**Background**

A maker of good road bicycles wants its own crankset: two arms for the rider's pedals, a spindle through the frame and two chain wheels. It goes on the upper models, whose buyers compare weight and expect crisp shifting. It is a premium product: cost matters, but less than mass and stiffness. We expect 20,000 sets a year.

**Goals**

- Arms 172.5 mm between centres; chain wheels with 52 and 36 teeth.
- No more than 750 g complete, without bearings and pedals.
- Pedal faces no more than 160 mm apart, and closer if possible.
- Shifts reliably between the chain wheels while the rider pedals.
- Worn chain wheels can be replaced without replacing an arm.
- The left arm can be refitted pointing the same way as the right, to pack the bicycle flat.

**Constraints**

- The frame holds two 6806 bearings, 30 x 42 x 7 mm. The outer faces of their inner races are 68 mm apart, ±0.3 mm between frames. Bearing seats must measure 29.98 to 30.00 mm. The spindle must not rattle endways, nor load the bearings heavily.
- The frame's stays reach 50 mm from the middle plane where the pedal ends pass; keep 5 mm clear.
- Pedal threads are 9/16 inch x 20, left-handed on the left.
- Chain: 12.7 mm pitch, 7.75 mm rollers, 2.2 mm between inner plates. The front derailleur needs a chainline of 43.5 ±1 mm and chain wheels 7 to 8 mm apart.
- ISO 4210-8 fatigue load: 1,800 N on a pedal, 65 mm outboard of its face, with the arm at 45 degrees. Nothing may yield or crack.
- Rain, road salt, grit, sun and bearing grease. Spray must be kept off the bearings' own seals.
- Serviced with hand tools in an ordinary bicycle workshop.

We have machining, assembly and bonding in house, and regular suppliers for castings, forgings, composites, tube, welding, presswork, moulding, heat treatment, plating and anodising.

The designer's answer:

**What 1,800 N does on its way to the chain**

I start with the test load. With the arm at 45 degrees, half the story is torque: 1,800 N x 0.1725 m x sin 45° = 220 N m. On 52 teeth the pitch radius is 105.2 mm, so the chain pulls 2.1 kN; on 36 teeth it is 72.9 mm and 3.0 kN. The other half is the 65 mm by which the load stands outboard. Each component of the force, 1,273 N, acts about 72 mm from the middle of the arm's pedal end. One component twists the arm with 92 N m, the other bends it sideways with as much.

That twist decides the arm's section. A solid arm would carry it, but the space I can empty is about 140 x 28 x 10 mm, or some 100 g of aluminium in each arm. Two solid arms would put the set above 800 g. An arm milled out from one side and left open is light, but weak in torsion. With 3 mm skin and 4.2 mm walls, 14 mm deep, its torsion constant is only about 870 mm⁴, and 92,000 x 4.2 / 870 gives some 440 MPa of shear. 7075-T6 yields in shear near 280 MPa. So the arm must be a closed box.

I make the box from two 7075 forgings, a body and a cover, bonded with epoxy. The arm tapers from 40 to 34 mm in width and from 19 to 14 mm in depth. The worst place is just past the right arm's knee, where it is already 14 mm deep: about 120 MPa from side bending, 55 MPa from bending in the plane of rotation and 50 MPa of shear. Together that stays under 200 MPa, against a yield near 480 MPa.

The joint sees a shear flow of 92,000 / (2 x 310 mm²), about 150 N per mm of seam. On a plain 4.2 mm wall that is 35 MPa, about all that a structural epoxy has. I therefore give the cover a tongue 1.9 mm wide and 3 mm high in a groove of the body. The bonded width grows to 10.2 mm and the shear falls to about 15 MPa. The glue gap is 0.15 mm. Both eyes are solid metal of the body and pass through holes in the cover, so pedal and bolt loads never start in the glue.

**Getting 220 N m across the frame**

The bearings fix the spindle's outside at 30 mm. With a 23.5 mm bore in the middle and 20 mm threads at the ends, it holds about 30 cm³: 83 g in aluminium, 230 g in steel. Steel would take the set past 750 g, and the fluted and threaded ends leave little wall to thin. I choose 7075 tube.

The weakest section is at the left arm's face, where the flutes cut down to 25 mm over the 20 mm thread. Counting only that tube, 1,800 N x 97 mm bends it to about 195 MPa and 220 N m shears it at about 120 MPa. That combines to about 285 MPa, which is below yield.

Each end has eight rounded flutes, 2 mm deep, on a 29 mm diameter. A round cutter makes them without sharp corners, and the arm can seat every 45 degrees, so the packing position comes free. The lobes are 0.02 mm a side larger than the socket. A bolt in each end draws the arm on until a 2.5 mm web in its eye seats on the spindle's end. A 25 mm thread in the eye takes a puller.

The left socket engages over 11.5 mm. The right one has only 7.5 mm, because the thread that holds the chainring takes the first 4 mm of the hub. On projected area the right lobes see 16.3 kN / (8 x 2 x 7.5 mm²), about 136 MPa. As a static load that is acceptable, against a yield near 480 MPa. But a load on the right pedal also tips the arm, with 1,800 N x 86 mm or 155 N m. If the lobes took all of it, they would see 6 x 155,000 / (29 x 7.5²), some 570 MPa, which is above yield. The share that bolt and web take isn't worked out yet; if it is too small, the socket must be made longer. It is also the place I worry about in fatigue.

**Two rows on one ring**

The usual layout is a forged spider with two rings bolted to it. Inside the 36-tooth row it needs a bolt circle around 110 mm, so the right arm's forging would be almost three times as wide as the arm, with a set of bolts besides. I make both rows and their spokes one 7075 piece instead. It slips onto a ten-fluted boss and a lockring clamps it. The boss engages over only 3.3 mm, so 220 N m puts 11 kN on 10 x 2 x 3.3 mm², about 167 MPa. The price is that one worn row replaces both.

The rows lie 39.75 and 47.25 mm from the middle plane: chainline 43.5 mm, 7.5 mm apart. The large row is dished outboard, and the arm's back face rises ahead of it with at least 3 mm to spare. Teeth are 1.9 mm thick for the 2.2 mm chain. For shifting up, four mild steel pins, hardened only by cold heading, stand about 0.7 mm out of the large ring's inner face and lift the chain; reliefs beside them give the link room. For shifting down, six teeth are cut 1 mm short. A chain that drops outboard could wedge behind the arm, where the room narrows to 6 mm, and stop the pedals under a standing rider. So every ring has an aluminium peg, bonded into an 8 mm hole there. Its 11 mm head stands 4.5 mm out of the ring and leaves less than 3 mm to the arm. It stops the chain 97 mm from the axis, where there is still 7 mm of room for a chain under 6 mm wide. Should the glue let go, the arm keeps the peg in: it can move less than 1.5 mm, and its shank is 2.8 mm long.

**Little room beside the bearings**

The left arm's face is only 3 mm from the back of the bearing shield, so a threaded adjuster would push the arms apart. I fix the left side with a 33 mm collar on the spindle and put the adjustment on the right, in a pocket of the lockring: a wave washer and an aluminium shim, picked for each frame. One 0.5 mm shim for all would leave the washer a gap of 1.5 mm, ±0.3 mm with the frame. A sideways push of more than about 14 N would then move the spindle by up to 1 mm, or 1.3 mm in the narrowest frame, and run the lockring into the rubber lip.

So there are nine shims, from 1.0 to 1.8 mm in steps of 0.1 mm. The frames ask for 1.1 to 1.7 mm, and the rest is for the spread of my own parts. Two readings with a depth gauge pick the shim: from the spindle's end to the right shield, and from the lockring's face to the web in the arm's eye. Both are 18.5 mm as drawn. The shim is 1.4 mm plus the first reading less the second, taken down to the next step. The washer, 2.15 mm high when free and 0.5 mm when flat, then sits in a gap of 0.6 to 0.7 mm. It presses with a little over 30 N, still light for the bearings, and 0.1 to 0.2 mm of travel is left.

Each aluminium shield touches only the inner race. A chloroprene lip, moulded onto it, reaches 41.5 mm diameter and runs 0.4 mm clear of the bearing, so it sheds spray without drag.

The arms sweep outward to pass the stays. The right hub starts 4 mm further out than the left, so it sweeps 10.5 mm and the left 13.5 mm. The pedal faces end up 72 and 71 mm from the middle.

**Making 20,000 sets**

This volume pays for forging dies. The unequal sweeps mean four die sets for the arms, which I accept for near-equal pedal positions. Bodies and covers are forged with their crowns to size, then milled at joint, pocket and eyes; that asks for round pocket corners, which are drawn, and for draft on the flanks, which isn't in the model yet. The chainring is forged as a dish, turned, then milled from both sides. The groove between its rows is 3.5 mm wide, so that a blade can reach in. Spindle and lockring are turned from tube and milled; shields and shims are turned from tube. Ordinary turning spreads by about 0.03 mm, and the bearing seats are allowed only 0.02 mm. They therefore get a light finishing cut of their own with a diamond tool, and every seat is gauged; a spindle outside 29.98 to 30.00 mm is not used. The bolts are turned from bar and broached, and the peg is turned from bar. Pins are cold-headed and riveted. Wave washer and the two stainless washers under the bolt heads are stamped. Bearings, pedals and chain come with the bicycle.

Assembly starts with bonding the covers, riveting the pins and bonding the peg into the ring. The ring goes on the right arm, with its peg behind the arm, since the ten flutes allow nine wrong positions, and the lockring is tightened to 47 N m with threadlocker. The spindle is bolted into the left arm at 40 N m, takes its shield and passes through the frame from the left. Right shield, wave washer, the shim that the two readings ask for, right arm, washer and bolt follow.

**Check against the brief**

- Arm length, tooth counts, pedal threads: met; 172.5 mm, 52 and 36, 9/16 inch x 20 of each hand.
- Mass: met on an estimate of 675 g, still to be weighed.
- Pedal faces: met, 143 mm; 144 mm over the arms.
- Stays: met, 7.5 mm clear on the left and 8.5 mm on the right.
- Chainline and row spacing: met, 43.5 and 7.5 mm.
- Chain: met; 12.7 mm pitch, 8 mm gullets for 7.75 mm rollers, 1.9 mm teeth in 2.2 mm.
- Shifting under load: to be tested.
- Replaceable chain wheels: met, as one piece, with the right arm off.
- Packing position: met by the flutes, as four steps of 45 degrees make the half turn; it takes the puller named below.
- End play over 68 ±0.3 mm: met, with the shim picked for each frame. The washer takes up the play at rest; a sideways push of more than about 30 N still moves the spindle, but only by 0.1 to 0.2 mm.
- Bearing seats: met. They are drawn at 29.99 mm, finished in a cut of their own and gauged one by one, so none outside 29.98 to 30.00 mm is fitted.
- 1,800 N: to be tested. Arms and spindle stay below yield by hand calculation, and so do the splines under torque. The right socket's hold against tipping, the chainring's spokes and all fatigue are unproven and must be worked out before the test, and the right spline comes first.
- Spray and weather: to be tested. Arms, spindle, lockring, shims and bolts are still bare 7075, which pits in road salt; they need anodising first, with the bearing seats finished to size after it.
- Workshop service: open until the two tools for the box are drawn. It takes a 10 mm key, a notched lockring tool and a puller, but the usual puller has a 22 mm thread. This one needs 25 mm, and a plug screwed into the spindle to push on. I pack both with every set, at some extra cost. After a new ring or new bearings the two readings are taken again with a depth gauge, so the nine shims are also supplied as spares.
- Cost: not costed; dies and pieces must be priced before release.

The model below has the shim for a 68 mm frame; the other eight differ only in thickness. It shows the wave washer squeezed to 0.6 mm, as it sits there, and not as stamped. Everything still open above, fatigue first, holds up its release; only puller and plug, which are not drawn yet, can follow, as long as they are there for the first delivery.

design.py (build123d, millimetres) builds the pieces and their assembly, and ends with product, the parts list, where each made piece names the folder of its shop programs. Its other words: bodies: what moves as one, the first standing still; joins: how the copies of a body hold; joints: a tree, each at 0 in the pose drawn; after: joints that move first; holds_by: the pair that keeps a setting, or hand, or load; lifted: off the floor for this move; flexible: thin and springy; order: each copy with the way it comes from, and how far; show: about six seconds of the product at work; stands: false if it is held, hung or bolted down; mounted: what a wall, door or bench holds; set: formed after fitting; comes_out: pulls right out; hosted: borne by the machine named in part_of; part_of: the larger machine; yearly: how many are made in a year; spec: the ratings, loads, sizes and flows of such a product; turn: leaves its place by turning.

FILE: design.py
"""Road crankset: two hollow bonded arms, a 30 mm spindle and a one-piece 52/36 chainring."""
from functools import cache
from math import acos, cos, degrees, pi, radians, sin, sqrt

from build123d import *


# Arms: x runs to the pedal, z outboard from the hub's inner face
ARM_LENGTH = 172.5
HUB_R, TIP_R = 20, 17
HUB_T, TIP_T = 19, 14
SHOULDER_R, SHOULDER_H = 10, 5
BULGE = SHOULDER_R - sqrt(SHOULDER_H * (2 * SHOULDER_R - SHOULDER_H))  # what the flank cuts off the shoulder
ARM_AT = {"left": 39, "right": 43}  # from the middle of the frame
SWEEP = {"left": 13.5, "right": 10.5}
HEEL_X = {"outer": 16, "seam": 23, "inner": 20}
KNEE_X, KNEE_LAG = {"left": 122, "right": 100}, 6  # seam and inner face level out later than the outer face
HEEL_R, KNEE_R = 100, 400
COVER_T = 6
WALL, SKIN = 4.2, 3
POCKET_X, POCKET_CORNER, POCKET_R = (19, 159), 10, 5
TONGUE, TONGUE_H = (1, 2.9), 3  # its flanks, from the pocket's wall
BOND = 0.15  # structural epoxy
BOSS_D, BOSS_SINK = {0: 29, ARM_LENGTH: 19}, 0.5  # the solid eyes, by their x
PEDAL_D, PEDAL_PITCH = 9 / 16 * IN, IN / 20  # standard pedal thread 9/16 x 20, left-handed in the left arm
PEDAL_RELIEF_D, PEDAL_RELIEF_H = 15, 1.5
PULLER_D, PITCH = 25, 1  # puller and bolts have fine threads
EYE_DEPTH, WEB_T, WEB_BORE = 5, 2.5, 20.5  # the web that the bolt clamps
SOCKET_Z = HUB_T - EYE_DEPTH - WEB_T

# Chainring boss of the right arm, and the lockring that screws into it
FLANGE_D, FLANGE_T, FLANGE_FILLET, FLANGE_FLARE = 47, 1.5, 3, 20
RING_BOSS_H, LOCK_BORE_Z = 3.3, 4
LOCK_THREAD, LOCK_PITCH = 1.375 * IN, IN / 24  # cycle thread to ISO 6696
LOCK_L, LOCK_BORE = 4.8, 29.6
LOCK_NECK_D, LOCK_NECK_W, LOCK_POCKET_D = 33.6, 1, 33.6
LOCK_D, LOCK_T, LOCK_DISH_D = 46, 3.5, 39
NOTCHES, NOTCH_R, NOTCH_DEPTH, NOTCH_PHASE = 8, 2.5, 1.5, 11

# Lobed splines: diameter, flutes, flute radius, depth
SPINDLE_SPLINE = (29, 8, 4.5, 2)  # an arm seats every 45 degrees
RING_SPLINE = (42, 10, 4.5, 2)
LOBE_R, LEAD_IN = 3, 0.3
ARM_TIGHT, RING_PLAY = 0.02, 0.05  # a side: the bolts draw the arms on, the ring slips on

# Shields, and the wave washer and shim behind the right one
SHIELD_D, SHIELD_BORE, SHIELD_T, SHIELD_EDGE, LAND_H = 38, 30.1, 2, 0.6, 0.2
LIP_D, LIP_Z, LIP_EDGE, LIP_T = 41.5, 0.4, 0.7, 0.8
STACK_D, STACK_BORE, SHIM_T = 33.2, 30.4, 1.4  # for a 68 mm frame; shims from 1.0 to 1.8 keep the gap in others
WAVES, WAVE_T, WAVE_GAP = 3, 0.5, 0.6  # the washer is stamped 2.15 high

# Spindle: z from the middle of the frame toward the left arm
SHELL_W, SEAT_D = 68, 29.99  # BB30 shell with 6806 bearings
SEAT_Z, BAND_Z, BAND_D, WAIST_D, STEP_L = (-24, 27), (-19.5, 24), 29.7, 29.4, 0.3
END_D, LEAD_Z = 29.2, (-37.5, -36.5)  # the ends, and the cone that leads into the bearings
COLLAR_D, COLLAR_H, COLLAR_CONE, RUN_OUT, RUN_OUT_R = 33, 1.2, 1.6, 1.2, 1
COLLAR_Z = SHELL_W / 2 + SHIELD_T
SPLINE_Z = (-46, COLLAR_Z + COLLAR_H + COLLAR_CONE)  # where the flutes begin
END_Z = (-ARM_AT["right"] - SOCKET_Z, ARM_AT["left"] + SOCKET_Z)
BOLT_D, THREAD_L, CHAMBER_D = 20, 22, 23.5

# Fixing bolts
HEAD_D, HEAD_H, BOLT_L, NECK_D, NECK_W = 23.5, 3.5, 24, 18.5, 2
HEX_AF, HEX_PILOT = 10.1, 10.3  # for a 10 key to ISO 2936
BOLT_BORE, BOLT_BORE_L = 15, 17
WASHER_BORE, WASHER_T = 20.3, 0.5

# Chainring: z inboard from its seat on the arm
CHAIN_PITCH, GULLET_R = 12.7, 4  # derailleur chain to ISO 9633, rollers 7.75
CHAINLINE, ROW_GAP = 43.5, 7.5
BIG, SMALL = 52, 36
TIP_D, PHASE = {BIG: 214, SMALL: 150}, {BIG: 0, SMALL: 2.5}
ROW_Z = {teeth: ARM_AT["right"] - CHAINLINE + way * ROW_GAP / 2 for teeth, way in ((BIG, -1), (SMALL, 1))}
TOOTH_R, TOOTH_T, TOOTH_EDGE, BEVEL_L = 1.3, 1.9, 0.8, 3  # one bevel for all teeth
TIP_STOCK = 0.25  # the turned rim stands beyond the tips
GATE_TEETH, GATE_CUT = (1, 2, 3), 1  # short teeth, twice a turn, that let the chain down
RING_HUB_R, RING_HUB_T, RECESS_D = 28, 6.3, 47
RING_BORE, RECESS_Z = 37, 3.5  # under the lockring
SMALL_RIM_R, SMALL_RIM_Z, SMALL_RIM_BACK = 61, 3, 0.5
BEAD_R, BEAD_W, BEAD_H = 64.5, 1, 0.4
GROOVE_AT, GROOVE_R, GROOVE_END = 68, 1.75, 78  # room for the chain behind the small row
BIG_RIM_R, BIG_RIM_Z, LONG_WINDOW_R = 86.5, -2.2, 89.5
TAPER_END = 100.5  # from here out the rim is as thin as a tooth, to pass between the chain's plates
DISH_R, DISH_BLEND, BACK_R, BACK_Z = (47, 69), 50, 100, -5.8  # the outboard face
PAIR_AT, PAIR_SPREAD = (50.5, 139), 34  # two pairs of spokes on each side of the arm
SPOKE_ANGLES = [pair + way * PAIR_SPREAD / 2 for pair in PAIR_AT for way in (-1, 1)]
SPOKE_W = (10, 6)  # at hub and rim
NOSE_R, ROOT_R, CORNER_R = 4, 9, {SMALL_RIM_R: 8, BIG_RIM_R: 6}
PEG_AT, PEG_D, PEG_LUG_R = 91.5, 8, 7
PEG_HEAD_D, PEG_HEAD_H, PEG_GRIP = 11, 4.5, 2.8  # keeps a dropped chain from wedging behind the arm

# Shift pins; their reliefs are given from the pin, x outward
PINS, PIN_AT, PIN_PHASE, PIN_Z = 4, 98, 53.5, -3.7
PIN_HEAD_D, PIN_HEAD_H = 5.5, 1.3
PIN_D, PIN_HOLE, PIN_TAIL_D, PIN_TAIL_H = 3, 3.1, 4.5, 1.3
RELIEFS = [((0, 0), (5, -11), 7, PIN_Z), ((-1.5, 2), (-3, 6), 5, PIN_Z + 0.4)]  # from, to, width, floor

TILT, HEIGHT = 5, 62.9
POSE = Pos(Z=HEIGHT) * Rot(Y=-TILT)
CHAMFER = 0.5
FAR = 60  # beyond any piece's thickness


def polar(radius, angle):
    return Vector(radius, 0).rotate(Axis.Z, angle)


def half_width(x):
    return HUB_R + (TIP_R - HUB_R) * x / ARM_LENGTH


def arm_plan(grow=0):
    """The arm's tapered outline with round ends."""
    touch = degrees(acos((HUB_R - TIP_R) / ARM_LENGTH))
    hub, tip = ([Vector(x, 0) + polar(half_width(x) + grow, a) for a in (touch, way, -touch)] for x, way in ((0, 180), (ARM_LENGTH, 0)))
    with BuildSketch() as plan:
        with BuildLine():
            ThreePointArc(hub)
            ThreePointArc(tip)
            Line(hub[0], tip[0])
            Line(hub[2], tip[2])
        make_face()
    return plan.sketch


def pocket_plan(grow=0):
    corners = [(x, way * (half_width(x) - WALL)) for way in (-1, 1) for x in POCKET_X[::-way]]
    with BuildSketch() as plan:
        Polygon(*corners, align=None)
        fillet(plan.vertices(), POCKET_CORNER)
        if grow:
            offset(amount=grow)
    return plan.sketch


def tongue_plan(grow=0):
    with BuildSketch() as plan:
        add(pocket_plan(TONGUE[1] + grow))
        add(pocket_plan(TONGUE[0] - grow), mode=Mode.SUBTRACT)
    return plan.sketch


def bends(side, face, lift=0):
    """Heel and knee (x, z) of the outer face, the seam or the inner face."""
    hub, tip = {"outer": (0, 0), "seam": (COVER_T, COVER_T), "inner": (HUB_T, TIP_T)}[face]
    return (HEEL_X[face], HUB_T - hub + lift), (KNEE_X[side] + KNEE_LAG * (face != "outer"), HUB_T + SWEEP[side] - tip + lift)


def sweep_line(side, face, lift=0):
    """A face in side view: level, rising, level again."""
    heel, knee = bends(side, face, lift)
    with BuildLine() as line:
        FilletPolyline((-FAR, heel[1]), heel, knee, (ARM_LENGTH + FAR, knee[1]), radius=(HEEL_R, KNEE_R))
    return line.wire()


def slab(plan, line, way, radius=0):
    """All of the plan that lies above (1) or below (-1) a sweep line, with that edge rounded."""
    first, *_, last = line.vertices().sort_by(Axis.X)
    with BuildPart() as part:
        with BuildSketch(Plane.XZ):
            with BuildLine():
                add(line)
                Polyline(first, (first.X, way * FAR), (last.X, way * FAR), last)
            make_face()
        extrude(amount=FAR, both=True)
        extrude(plan, 2 * FAR, both=True, mode=Mode.INTERSECT)
        if radius:
            rim = part.edges().filter_by(lambda e: all(abs(v.Z) < FAR - 1 for v in e.vertices()))
            fillet(rim.filter_by(Axis.Y, reverse=True), radius)
    return part.part


def spline(d, flutes, flute_r, depth, play=0):
    with BuildSketch() as lobes:
        Circle(d / 2 - play)
        with PolarLocations(d / 2 - depth + flute_r, flutes):
            Circle(flute_r + play, mode=Mode.SUBTRACT)
        fillet(lobes.vertices(), LOBE_R - play)
    return lobes.sketch


def turned(*section):
    """A section of (radius, z) points, revolved."""
    with BuildPart() as part:
        with BuildSketch(Plane.XZ):
            Polygon(*section, align=None)
        revolve()
    return part.part


def ring_boss():
    """Flange and spline that carry the chainring on the right arm."""
    with BuildPart() as boss:
        extrude(arm_plan(2 * FLANGE_FILLET), FLANGE_T)
        extrude(arm_plan(), HUB_T / 2)
        fillet(boss.faces().filter_by(Axis.Z).sort_by(Axis.Z)[1].inner_wires()[0].edges(), FLANGE_FILLET)
        with BuildSketch():
            Circle(FLANGE_D / 2)
        extrude(amount=HUB_T, taper=-FLANGE_FLARE, mode=Mode.INTERSECT)
        extrude(spline(*RING_SPLINE, RING_PLAY), -RING_BOSS_H)
    return boss.part


def arm_body(side):
    """The inner shell, with the spindle's socket and the pedal's thread."""
    with BuildPart() as body:
        add(slab(arm_plan(BULGE), sweep_line(side, "inner"), 1, SHOULDER_R))
        add(slab(arm_plan(), sweep_line(side, "seam", -BOND), -1), mode=Mode.INTERSECT)
        add(slab(tongue_plan(BOND), sweep_line(side, "seam", -BOND - TONGUE_H), 1), mode=Mode.SUBTRACT)
        if side == "right":
            add(ring_boss())
            with BuildSketch(Plane.XY.offset(LOCK_BORE_Z)):
                Circle(LOCK_THREAD / 2)
            extrude(amount=-FAR, mode=Mode.SUBTRACT)
        add(slab(pocket_plan(), sweep_line(side, "inner", SKIN), 1, POCKET_R), mode=Mode.SUBTRACT)
        for (x, d), rise in zip(BOSS_D.items(), (0, SWEEP[side])):
            with BuildSketch(Plane((x, 0, HUB_T + rise - BOSS_SINK))):
                Circle(d / 2)
            extrude(amount=BOSS_SINK - COVER_T - BOND - TONGUE_H)
        extrude(Pos(Z=SOCKET_Z) * spline(*SPINDLE_SPLINE), -FAR, mode=Mode.SUBTRACT)
        with Locations((0, 0, HUB_T - BOSS_SINK)):
            CounterSinkHole(PULLER_D / 2, PULLER_D / 2 + CHAMFER, EYE_DEPTH - BOSS_SINK, 90)
            Hole(WEB_BORE / 2)
        with Locations(Pos(ARM_LENGTH, 0, HUB_T + SWEEP[side] - TIP_T) * Rot(X=180)):
            CounterBoreHole(PEDAL_D / 2, PEDAL_RELIEF_D / 2, PEDAL_RELIEF_H)
    return body.part


def arm_cover(side):
    """The outer shell: its tongue is bonded into the groove of the body, whose bosses pass through it."""
    with BuildPart() as cover:
        add(slab(arm_plan(), sweep_line(side, "seam"), 1))
        add(slab(tongue_plan(), sweep_line(side, "seam", -TONGUE_H), 1))
        add(slab(arm_plan(BULGE), sweep_line(side, "outer"), -1, SHOULDER_R), mode=Mode.INTERSECT)
        add(slab(pocket_plan(), sweep_line(side, "outer", -SKIN), -1, POCKET_R), mode=Mode.SUBTRACT)
        for x, d in BOSS_D.items():
            with Locations((x, 0)):
                Hole(d / 2 + BOND)
    return cover.part


def make_left_body():
    return arm_body("left")


def make_right_body():
    return arm_body("right")


def make_left_cover():
    return arm_cover("left")


def make_right_cover():
    return arm_cover("right")


def pitch_radius(teeth):
    return CHAIN_PITCH / 2 / sin(pi / teeth)


def tooth(teeth, cut=0):
    """From the bottom of one gullet, over a tooth on the x axis, to the bottom of the next."""
    seat = polar(pitch_radius(teeth), -180 / teeth)
    tip = Vector(TIP_D[teeth] / 2 - cut - TOOTH_R, 0)
    normal = (tip - seat).normalized().rotate(Axis.Z, degrees(acos((GULLET_R + TOOTH_R) / (tip - seat).length)))
    root, foot, top = seat - seat.normalized() * GULLET_R, seat + normal * GULLET_R, tip - normal * TOOTH_R
    with BuildLine() as line:
        RadiusArc(root, foot, GULLET_R)
        Line(foot, top)
        mirror(about=Plane.XZ)
        RadiusArc(top, (top.X, -top.Y), -TOOTH_R)
    return line.wire()


def sprocket(teeth):
    cuts = [GATE_CUT * (teeth == BIG and k % (BIG // 2) in GATE_TEETH) for k in range(teeth)]
    with BuildSketch() as row:
        make_face([e for k, cut in enumerate(cuts) for e in tooth(teeth, cut).rotate(Axis.Z, PHASE[teeth] + 360 * k / teeth).edges()])
    return row.sketch


def tooth_section(teeth):
    """A row's bevelled tip, from its inboard face round to its outboard face."""
    tip, z = TIP_D[teeth] / 2 + TIP_STOCK, ROW_Z[teeth]
    return [(tip - BEVEL_L, z + TOOTH_T / 2), (tip, z + TOOTH_EDGE / 2), (tip, z - TOOTH_EDGE / 2), (tip - BEVEL_L, z - TOOTH_T / 2)]


def ring_section():
    """The turned dish: domed hub, small row, groove and large row."""
    small, big = tooth_section(SMALL), tooth_section(BIG)
    hub, rim, bore = (RECESS_D / 2, RING_HUB_T), (SMALL_RIM_R, SMALL_RIM_Z), (RING_BORE / 2, 0)
    roof, floor, back = (GROOVE_AT, small[3][1]), (GROOVE_AT, small[3][1] - 2 * GROOVE_R), (BACK_R, BACK_Z)
    bead = small[0][1] + BEAD_H
    with BuildSketch() as section:
        with BuildLine():
            Polyline(bore, (bore[0], RECESS_Z), (hub[0], RECESS_Z), hub)
            TangentArc(hub, rim, tangent=(1, 0))
            Polyline(rim, (BEAD_R, bead), (BEAD_R + BEAD_W, bead), (BEAD_R + 2 * BEAD_W, small[0][1]), *small, roof)
            TangentArc(roof, floor, tangent=(-1, 0))
            Polyline(floor, (GROOVE_END, floor[1]), (BIG_RIM_R, BIG_RIM_Z), (TAPER_END, big[0][1]), *big, (TAPER_END, big[3][1]), back)
            FilletPolyline(back, (DISH_R[1], BACK_Z), (DISH_R[0], 0), bore, radius=DISH_BLEND)
        make_face()
    return section.sketch


@cache
def windows(rim):
    """The eight openings between the spokes, from the hub out to one of the rims."""
    root, end = (RING_HUB_R - 1, SPOKE_W[0] / 2), (LONG_WINDOW_R + 1, SPOKE_W[1] / 2)
    with BuildSketch() as sketch:
        Circle(rim)
        if rim == BIG_RIM_R:
            with BuildLine():
                arc = CenterArc((0, 0), LONG_WINDOW_R, SPOKE_ANGLES[-1], 360 - 2 * SPOKE_ANGLES[-1])
                Polyline(arc @ 0, (0, 0), arc @ 1)
            make_face()
        Circle(RING_HUB_R, mode=Mode.SUBTRACT)
        with Locations([Rot(Z=way * a) for a in SPOKE_ANGLES for way in (1, -1)]):
            Polygon((root[0], -root[1]), (end[0], -end[1]), end, root, align=None, mode=Mode.SUBTRACT)
        with Locations((PEG_AT, 0)):
            Circle(PEG_LUG_R, mode=Mode.SUBTRACT)
        noses = sketch.edges().filter_by(lambda e: e.length < 2 * NOSE_R).vertices()
        for corner in sketch.vertices().filter_by(lambda v: abs(v.Y) > 1):
            radius = NOSE_R if corner in noses else ROOT_R if Vector(corner).length < RING_HUB_R + 1 else CORNER_R[rim]
            fillet(sketch.vertices().sort_by_distance(corner)[0], radius)
    return sketch.sketch


def relief(start, end, width):
    with BuildSketch() as slot:
        SlotCenterPoint((Vector(start) + end) / 2, end, width)
    return slot.sketch


def make_chainring():
    with BuildPart() as ring:
        extrude(sprocket(BIG), -FAR)
        extrude(sprocket(SMALL), FAR)
        revolve(Plane.XZ * ring_section(), mode=Mode.INTERSECT)
        extrude(Pos(Z=SMALL_RIM_BACK) * windows(BIG_RIM_R), -FAR, mode=Mode.SUBTRACT)
        extrude(windows(SMALL_RIM_R), FAR, mode=Mode.SUBTRACT)
        extrude(spline(*RING_SPLINE), FAR, mode=Mode.SUBTRACT)
        for *slot, floor in RELIEFS:
            with BuildSketch(Plane.XY.offset(floor)), PolarLocations(PIN_AT, PINS, PIN_PHASE):
                add(relief(*slot))
            extrude(amount=FAR, mode=Mode.SUBTRACT)
        with PolarLocations(PIN_AT, PINS, PIN_PHASE):
            Hole(PIN_HOLE / 2)
        with Locations((PEG_AT, 0)):
            Hole(PEG_D / 2)
    return ring.part


def make_shift_pin():
    """As set; z = 0 under the head."""
    grip = PIN_Z - BACK_Z
    with BuildPart() as pin:
        for z, d, height in ((0, PIN_HEAD_D, PIN_HEAD_H), (0, PIN_D, -grip), (-grip, PIN_TAIL_D, -PIN_TAIL_H)):
            with BuildSketch(Plane.XY.offset(z)):
                Circle(d / 2)
            extrude(amount=height)
        rims = pin.edges().filter_by(GeomType.CIRCLE).sort_by(Axis.Z)
        fillet([rims[0], rims[-1]], CHAMFER / 2)
    return pin.part


def make_peg():
    """z = 0 under the head, which stands outboard."""
    head, shank = PEG_HEAD_D / 2, PEG_D / 2 - BOND
    return turned((0, -PEG_HEAD_H), (head - CHAMFER, -PEG_HEAD_H), (head, CHAMFER - PEG_HEAD_H), (head, 0), (shank, 0), (shank, PEG_GRIP), (0, PEG_GRIP))


def spindle_outside():
    """From the right end to the left: lead-in, seat, band, waist, band, seat and collar."""
    end, seat, band, waist = END_D / 2, SEAT_D / 2, BAND_D / 2, WAIST_D / 2
    right, left = ([(seat, s), (band, s + step), (band, b), (waist, b + step)] for s, b, step in zip(SEAT_Z, BAND_Z, (STEP_L, -STEP_L)))
    collar = [(seat, COLLAR_Z), (COLLAR_D / 2, COLLAR_Z), (COLLAR_D / 2, COLLAR_Z + COLLAR_H), (end, SPLINE_Z[1])]
    return [(end, END_Z[0]), (end, LEAD_Z[0]), (seat, LEAD_Z[1]), *right, *left[::-1], *collar, (end, END_Z[1])]


def make_spindle():
    d, flutes, flute_r, depth = SPINDLE_SPLINE
    with BuildPart() as spindle:
        add(turned((0, END_Z[0]), *spindle_outside(), (0, END_Z[1])))
        for z, way in zip(SPLINE_Z, (-1, 1)):
            with BuildSketch(Plane.XY.offset(z)):
                Circle(d)
                add(spline(*SPINDLE_SPLINE, -ARM_TIGHT), mode=Mode.SUBTRACT)
            extrude(amount=way * FAR, mode=Mode.SUBTRACT)
            chamfer(spindle.faces().sort_by(Axis.Z, reverse=way > 0)[0].edges(), LEAD_IN)
        with BuildPart(mode=Mode.SUBTRACT) as run_outs:
            with BuildSketch(Plane.XY.offset(SPLINE_Z[1])), PolarLocations(d / 2 - depth + flute_r, flutes):
                Circle(flute_r - ARM_TIGHT)
            extrude(amount=-RUN_OUT)
            fillet(run_outs.edges().group_by(Axis.Z)[0], RUN_OUT_R)
        with Locations(Pos(Z=END_Z[0]) * Rot(X=180), Pos(Z=END_Z[1])):
            CounterSinkHole(BOLT_D / 2, BOLT_D / 2 + CHAMFER / 2, THREAD_L, 90)
        with BuildSketch(Plane.XY.offset(END_Z[0] + THREAD_L)):
            Circle(CHAMBER_D / 2)
        extrude(amount=END_Z[1] - END_Z[0] - 2 * THREAD_L, mode=Mode.SUBTRACT)
    return spindle.part


def screw_outside(thread, length, neck_d, neck_w, head_d, head_h):
    """From the tip over thread, relief and head; z = 0 under the head."""
    r, neck, head = thread / 2, neck_d / 2, head_d / 2
    return [(neck, -length), (r, r - neck - length), (r, -neck_w), (neck, -neck_w), (neck, 0), (head, 0), (head, head_h - CHAMFER), (head - CHAMFER, head_h)]

def make_bolt():
    with BuildPart() as bolt:
        add(turned((0, -BOLT_L), *screw_outside(BOLT_D, BOLT_L, NECK_D, NECK_W, HEAD_D, HEAD_H), (0, HEAD_H)))
        with Locations(Pos(Z=-BOLT_L) * Rot(X=180)):
            CounterBoreHole(HEX_PILOT / 2, BOLT_BORE / 2, BOLT_BORE_L)
        with BuildSketch():
            RegularPolygon(HEX_AF / 2, 6, major_radius=False)
        extrude(amount=BOLT_L, both=True, mode=Mode.SUBTRACT)
    return bolt.part


SHIM_Z = -COLLAR_Z - WAVE_GAP - SHIM_T
LOCK_Z = RECESS_Z - ARM_AT["right"]


def lockring_inside():
    """A dish that clears the lip, the pocket for wave washer and shim, and the bore."""
    pocket, floor = LOCK_POCKET_D / 2, SHIM_Z - LOCK_Z
    return [(LOCK_DISH_D / 2, LOCK_T), (pocket, LOCK_T - CHAMFER), (pocket, floor), (LOCK_BORE / 2, floor), (LOCK_BORE / 2, -LOCK_L)]


def make_lockring():
    with BuildPart() as ring:
        add(turned(*screw_outside(LOCK_THREAD, LOCK_L, LOCK_NECK_D, LOCK_NECK_W, LOCK_D, LOCK_T), *lockring_inside()))
        with PolarLocations(LOCK_D / 2 - NOTCH_DEPTH + NOTCH_R, NOTCHES):
            Hole(NOTCH_R)
    return ring.part


SHIELD_BACK = [(SHIELD_D / 2, SHIELD_EDGE), (COLLAR_D / 2, SHIELD_T - LIP_T), (COLLAR_D / 2, SHIELD_T)]


def make_shield():
    """Its land, at z = 0, bears on the inner race only."""
    land, bore = COLLAR_D / 2, SHIELD_BORE / 2
    return turned((bore, 0), (land - LAND_H, 0), (land, LAND_H), (SHIELD_D / 2, LAND_H), *SHIELD_BACK, (bore, SHIELD_T))


def make_lip():
    """It runs just clear of the bearing, and sheds spray from the bearing's own seal."""
    rim = LIP_D / 2
    return turned((SHIELD_D / 2, LIP_Z), *SHIELD_BACK, (rim, LIP_Z + LIP_EDGE), (rim, LIP_Z))

def flat_ring(d, bore, thickness):
    with BuildPart() as ring:
        with BuildSketch():
            Circle(d / 2)
            Circle(bore / 2, mode=Mode.SUBTRACT)
        extrude(amount=thickness)
    return ring.part


def make_shim():
    return flat_ring(STACK_D, STACK_BORE, SHIM_T)


def make_bolt_washer():
    return flat_ring(HEAD_D, WASHER_BORE, WASHER_T)


def wave_face(d, bore):
    """The underside of the wave washer, whose middle is z = 0."""
    rise = (WAVE_GAP - WAVE_T) / 2
    edges = [Edge.make_spline([polar(r, a) + (0, 0, rise * cos(radians(WAVES * a)) - WAVE_T / 2) for a in range(0, 360, 9)], periodic=True) for r in (d / 2, bore / 2)]
    return Face.make_surface_from_curves(*edges)


def make_wave_washer():
    """Drawn as squeezed between shield and shim; free, it is 2.15 high."""
    with BuildPart() as washer:
        add(Solid.extrude(wave_face(STACK_D, STACK_BORE), (0, 0, WAVE_T)))
    return washer.part


if __name__ == "__main__":
    left, right = POSE, POSE * Rot(X=180)  # z points outboard on each side
    left_arm, right_arm, ring = left * Pos(Z=ARM_AT["left"]), right * Pos(Z=ARM_AT["right"]), POSE * Pos(Z=-ARM_AT["right"])
    pin, shield, lip, washer, bolt = make_shift_pin(), make_shield(), make_lip(), make_bolt_washer(), make_bolt()
    assembly = Compound(children=[
        POSE * make_spindle(),  # Spindle-1
        left_arm * make_left_body(),  # Left arm body-1
        left_arm * make_left_cover(),  # Left arm cover-1
        right_arm * make_right_body(),  # Right arm body-1
        right_arm * make_right_cover(),  # Right arm cover-1
        ring * make_chainring(),  # Chainring-1
        *[ring * Pos(Z=PIN_Z) * place * pin for place in PolarLocations(PIN_AT, PINS, PIN_PHASE)],  # Shift pin
        ring * Pos(PEG_AT, 0, BACK_Z) * make_peg(),  # Chain peg-1
        POSE * Pos(Z=LOCK_Z) * Rot(Z=NOTCH_PHASE) * make_lockring(),  # Lockring-1
        *[side * Pos(Z=SHELL_W / 2) * shield for side in (left, right)],  # Bearing shield
        *[side * Pos(Z=SHELL_W / 2) * lip for side in (left, right)],  # Shield lip
        POSE * Pos(Z=-COLLAR_Z - WAVE_GAP / 2) * make_wave_washer(),  # Wave washer-1
        POSE * Pos(Z=SHIM_Z) * make_shim(),  # Shim-1
        *[arm * Pos(Z=SOCKET_Z + WEB_T) * washer for arm in (left_arm, right_arm)],  # Bolt washer
        *[arm * Pos(Z=SOCKET_Z + WEB_T + WASHER_T) * bolt for arm in (left_arm, right_arm)],  # Fixing bolt
    ])

LEFT, SIDES = Plane(POSE).z_dir, {"left": 1, "right": -1}
ALLOY, STRIP = "aluminium 7075-T6", "stainless spring steel 301"
BOLT_OUT, ARM_OFF, RIDING = 360 * BOLT_L / PITCH, SOCKET_Z + CHAMFER, 180
PEDAL_FORCE, PEDAL_OUT, PEDAL_ANGLE = 1800, 65, 45  # test load to ISO 4210-8
TORQUE, CHAIN_PULL = 220, 2100
SHIFT_PINS = [f"Shift pin-{k + 1}" for k in range(PINS)]


def at(x, y, z):
    return (POSE * Pos(x, y, z)).position


def pedal(side):
    return at(ARM_LENGTH, 0, SIDES[side] * (ARM_AT[side] + HUB_T + SWEEP[side] - BOSS_SINK + PEDAL_OUT))


def thread(male, d, pitch, start, end):
    return {"male": male, "d": d, "pitch": pitch, "from": [0, 0, start], "to": [0, 0, end]}


def put(name, side, travel=30):
    return {"put": [name], "from": LEFT * SIDES[side], "travel": travel}


product = {
    "name": "Road crankset 172.5, 52/36",
    "yearly": 20000,
    "part_of": "bicycle",
    "stands": False,
    "mounted": ["Bearing shield-1", "Bearing shield-2"],  # the bicycle's bearings carry the spindle's seats, and only locate these
    "pieces": {
        "Spindle": {"folder": "spindle", "material": ALLOY, "finish": "aluminium",
                    "threads": [thread(False, BOLT_D, PITCH, z, z + way * THREAD_L) for z, way in zip(END_Z, (1, -1))]},
        "Left arm body": {"folder": "left_body", "material": ALLOY, "finish": "aluminium"},
        "Left arm cover": {"folder": "left_cover", "material": ALLOY, "finish": "aluminium"},
        "Right arm body": {"folder": "right_body", "material": ALLOY, "finish": "aluminium",
                           "threads": [thread(False, LOCK_THREAD, LOCK_PITCH, -RING_BOSS_H, LOCK_BORE_Z)]},
        "Right arm cover": {"folder": "right_cover", "material": ALLOY, "finish": "aluminium"},
        "Chainring": {"folder": "chainring", "material": ALLOY, "finish": "black anodised"},
        "Shift pin": {"folder": "shift_pin", "material": "cold-heading steel C10C", "finish": "zinc steel", "set": True},
        "Chain peg": {"folder": "peg", "material": ALLOY, "finish": "black anodised"},
        "Lockring": {"folder": "lockring", "material": ALLOY, "finish": "aluminium",
                     "threads": [thread(True, LOCK_THREAD, LOCK_PITCH, -LOCK_NECK_W, -LOCK_L)]},
        "Bearing shield": {"folder": "shield", "material": ALLOY, "finish": "gold anodised"},
        "Shield lip": {"folder": "lip", "material": "rubber CR", "finish": "black rubber"},  # chloroprene bears both weather and bearing grease
        "Wave washer": {"folder": "wave_washer", "material": STRIP, "finish": "stainless steel", "flexible": True},
        "Shim": {"folder": "shim", "material": ALLOY, "finish": "aluminium"},
        "Bolt washer": {"folder": "bolt_washer", "material": STRIP, "finish": "stainless steel"},
        "Fixing bolt": {"folder": "bolt", "material": ALLOY, "finish": "aluminium",
                        "threads": [thread(True, BOLT_D, PITCH, -NECK_W, -BOLT_L)]},
    },
    "bodies": {
        "shields": ["Bearing shield-1", "Bearing shield-2", "Shield lip-1", "Shield lip-2"],  # they turn with the spindle and only the bicycle stands still
        "crank": ["Spindle-1", "Right arm body-1", "Right arm cover-1", "Chainring-1", *SHIFT_PINS, "Chain peg-1",
                  "Lockring-1", "Wave washer-1", "Shim-1", "Bolt washer-2", "Fixing bolt-2"],  # right arm and ring also come off for service
        "left arm": ["Left arm body-1", "Left arm cover-1", "Bolt washer-1"],
        "left bolt": ["Fixing bolt-1"],
    },
    "joins": [
        *[[f"{side.title()} arm cover-1", f"{side.title()} arm body-1", "glue"] for side in SIDES],
        *[[f"Shield lip-{k}", f"Bearing shield-{k}", "overmould"] for k in (1, 2)],
        *[[name, "Chainring-1", "stake"] for name in SHIFT_PINS],
        ["Chain peg-1", "Chainring-1", "glue"],
        ["Spindle-1", "Right arm body-1", "press"],  # a tight spline that its bolt draws home
        # the lockring also takes threadlocker and 47 N m, the bolts grease and 40 N m
    ],
    "joints": [
        {"name": "pedalling", "type": "hinge", "on": "shields", "moves": "crank", "at": at(0, 0, 0), "axis": LEFT,
         "hosted": True, "lifted": True, "holds_by": "hand"},  # it spins freely, held by feet and chain
        {"name": "bolt", "type": "screw", "on": "crank", "moves": "left bolt", "at": at(0, 0, END_Z[1]), "axis": LEFT,
         "pitch": PITCH, "range": [0, BOLT_OUT], "comes_out": True},
        {"name": "arm", "type": "turn-slide", "on": "crank", "moves": "left arm", "at": at(0, 0, END_Z[1]), "axis": LEFT,
         "range": {"slide": [0, ARM_OFF], "turn": [-RIDING, RIDING]}, "after": {"bolt": BOLT_OUT, "arm.slide": ARM_OFF},
         "comes_out": True,  # as tight as the right arm: the bolt is taken out and a puller draws it off
         "holds_by": ["Fixing bolt-1", "Bolt washer-1"]},  # these hold it on, the lobes hold its turn
    ],
    "order": [
        {"put": ["Spindle-1"]},
        # the lips are moulded in place
        {"group": "left shield", "steps": [{"put": ["Bearing shield-1"]}, put("Shield lip-1", "left")]},
        {"group": "right shield", "steps": [{"put": ["Bearing shield-2"]}, put("Shield lip-2", "right")]},
        {"group": "ring", "steps": [{"put": ["Chainring-1"]}, {"put": SHIFT_PINS, "from": LEFT, "travel": 20}, put("Chain peg-1", "right")]},
        {"group": "right arm", "steps": [{"put": ["Right arm body-1"]}, put("Right arm cover-1", "right"),
                                         put("@ring", "left"), put("Lockring-1", "left")]},
        {"group": "left arm", "steps": [{"put": ["Left arm body-1"]}, put("Left arm cover-1", "left")]},
        put("@left arm", "left"), put("Bolt washer-1", "left"), put("Fixing bolt-1", "left"),
        put("@left shield", "right", 100),  # then the spindle goes through the bicycle's bearings
        put("@right shield", "right"), put("Wave washer-1", "right"), put("Shim-1", "right"),
        put("@right arm", "right"), put("Bolt washer-2", "right"), put("Fixing bolt-2", "right"),
    ],
    "show": [
        {"move": {"bolt": BOLT_OUT}, "seconds": 0.6},
        {"move": {"arm.slide": ARM_OFF}, "seconds": 0.3},
        {"move": {"arm.turn": RIDING}, "seconds": 0.8},
        {"move": {"arm.slide": 0}, "seconds": 0.3},
        {"move": {"bolt": 0}, "seconds": 0.6},
        {"move": {"pedalling": 720}, "seconds": 4, "steady": True},
    ],
    "spec": {
        "grams": 675,
        "mates": [[f"{side.title()} arm body-1", "9/16-20"] for side in SIDES],
        "loads": [
            {"joint": "pedalling", "newton_metres": TORQUE},
            *[{"on": f"{side.title()} arm body-1", "newtons": PEDAL_FORCE, "way": Plane(POSE).x_dir.rotate(Axis((0, 0, 0), LEFT), PEDAL_ANGLE),
               "at": pedal(side)} for side in SIDES],
            {"on": "Chainring-1", "newtons": CHAIN_PULL, "way": [0, 1, 0], "at": at(-pitch_radius(BIG), 0, ROW_Z[BIG] - ARM_AT["right"])},  # the chain shares it among teeth
        ],
    },
}
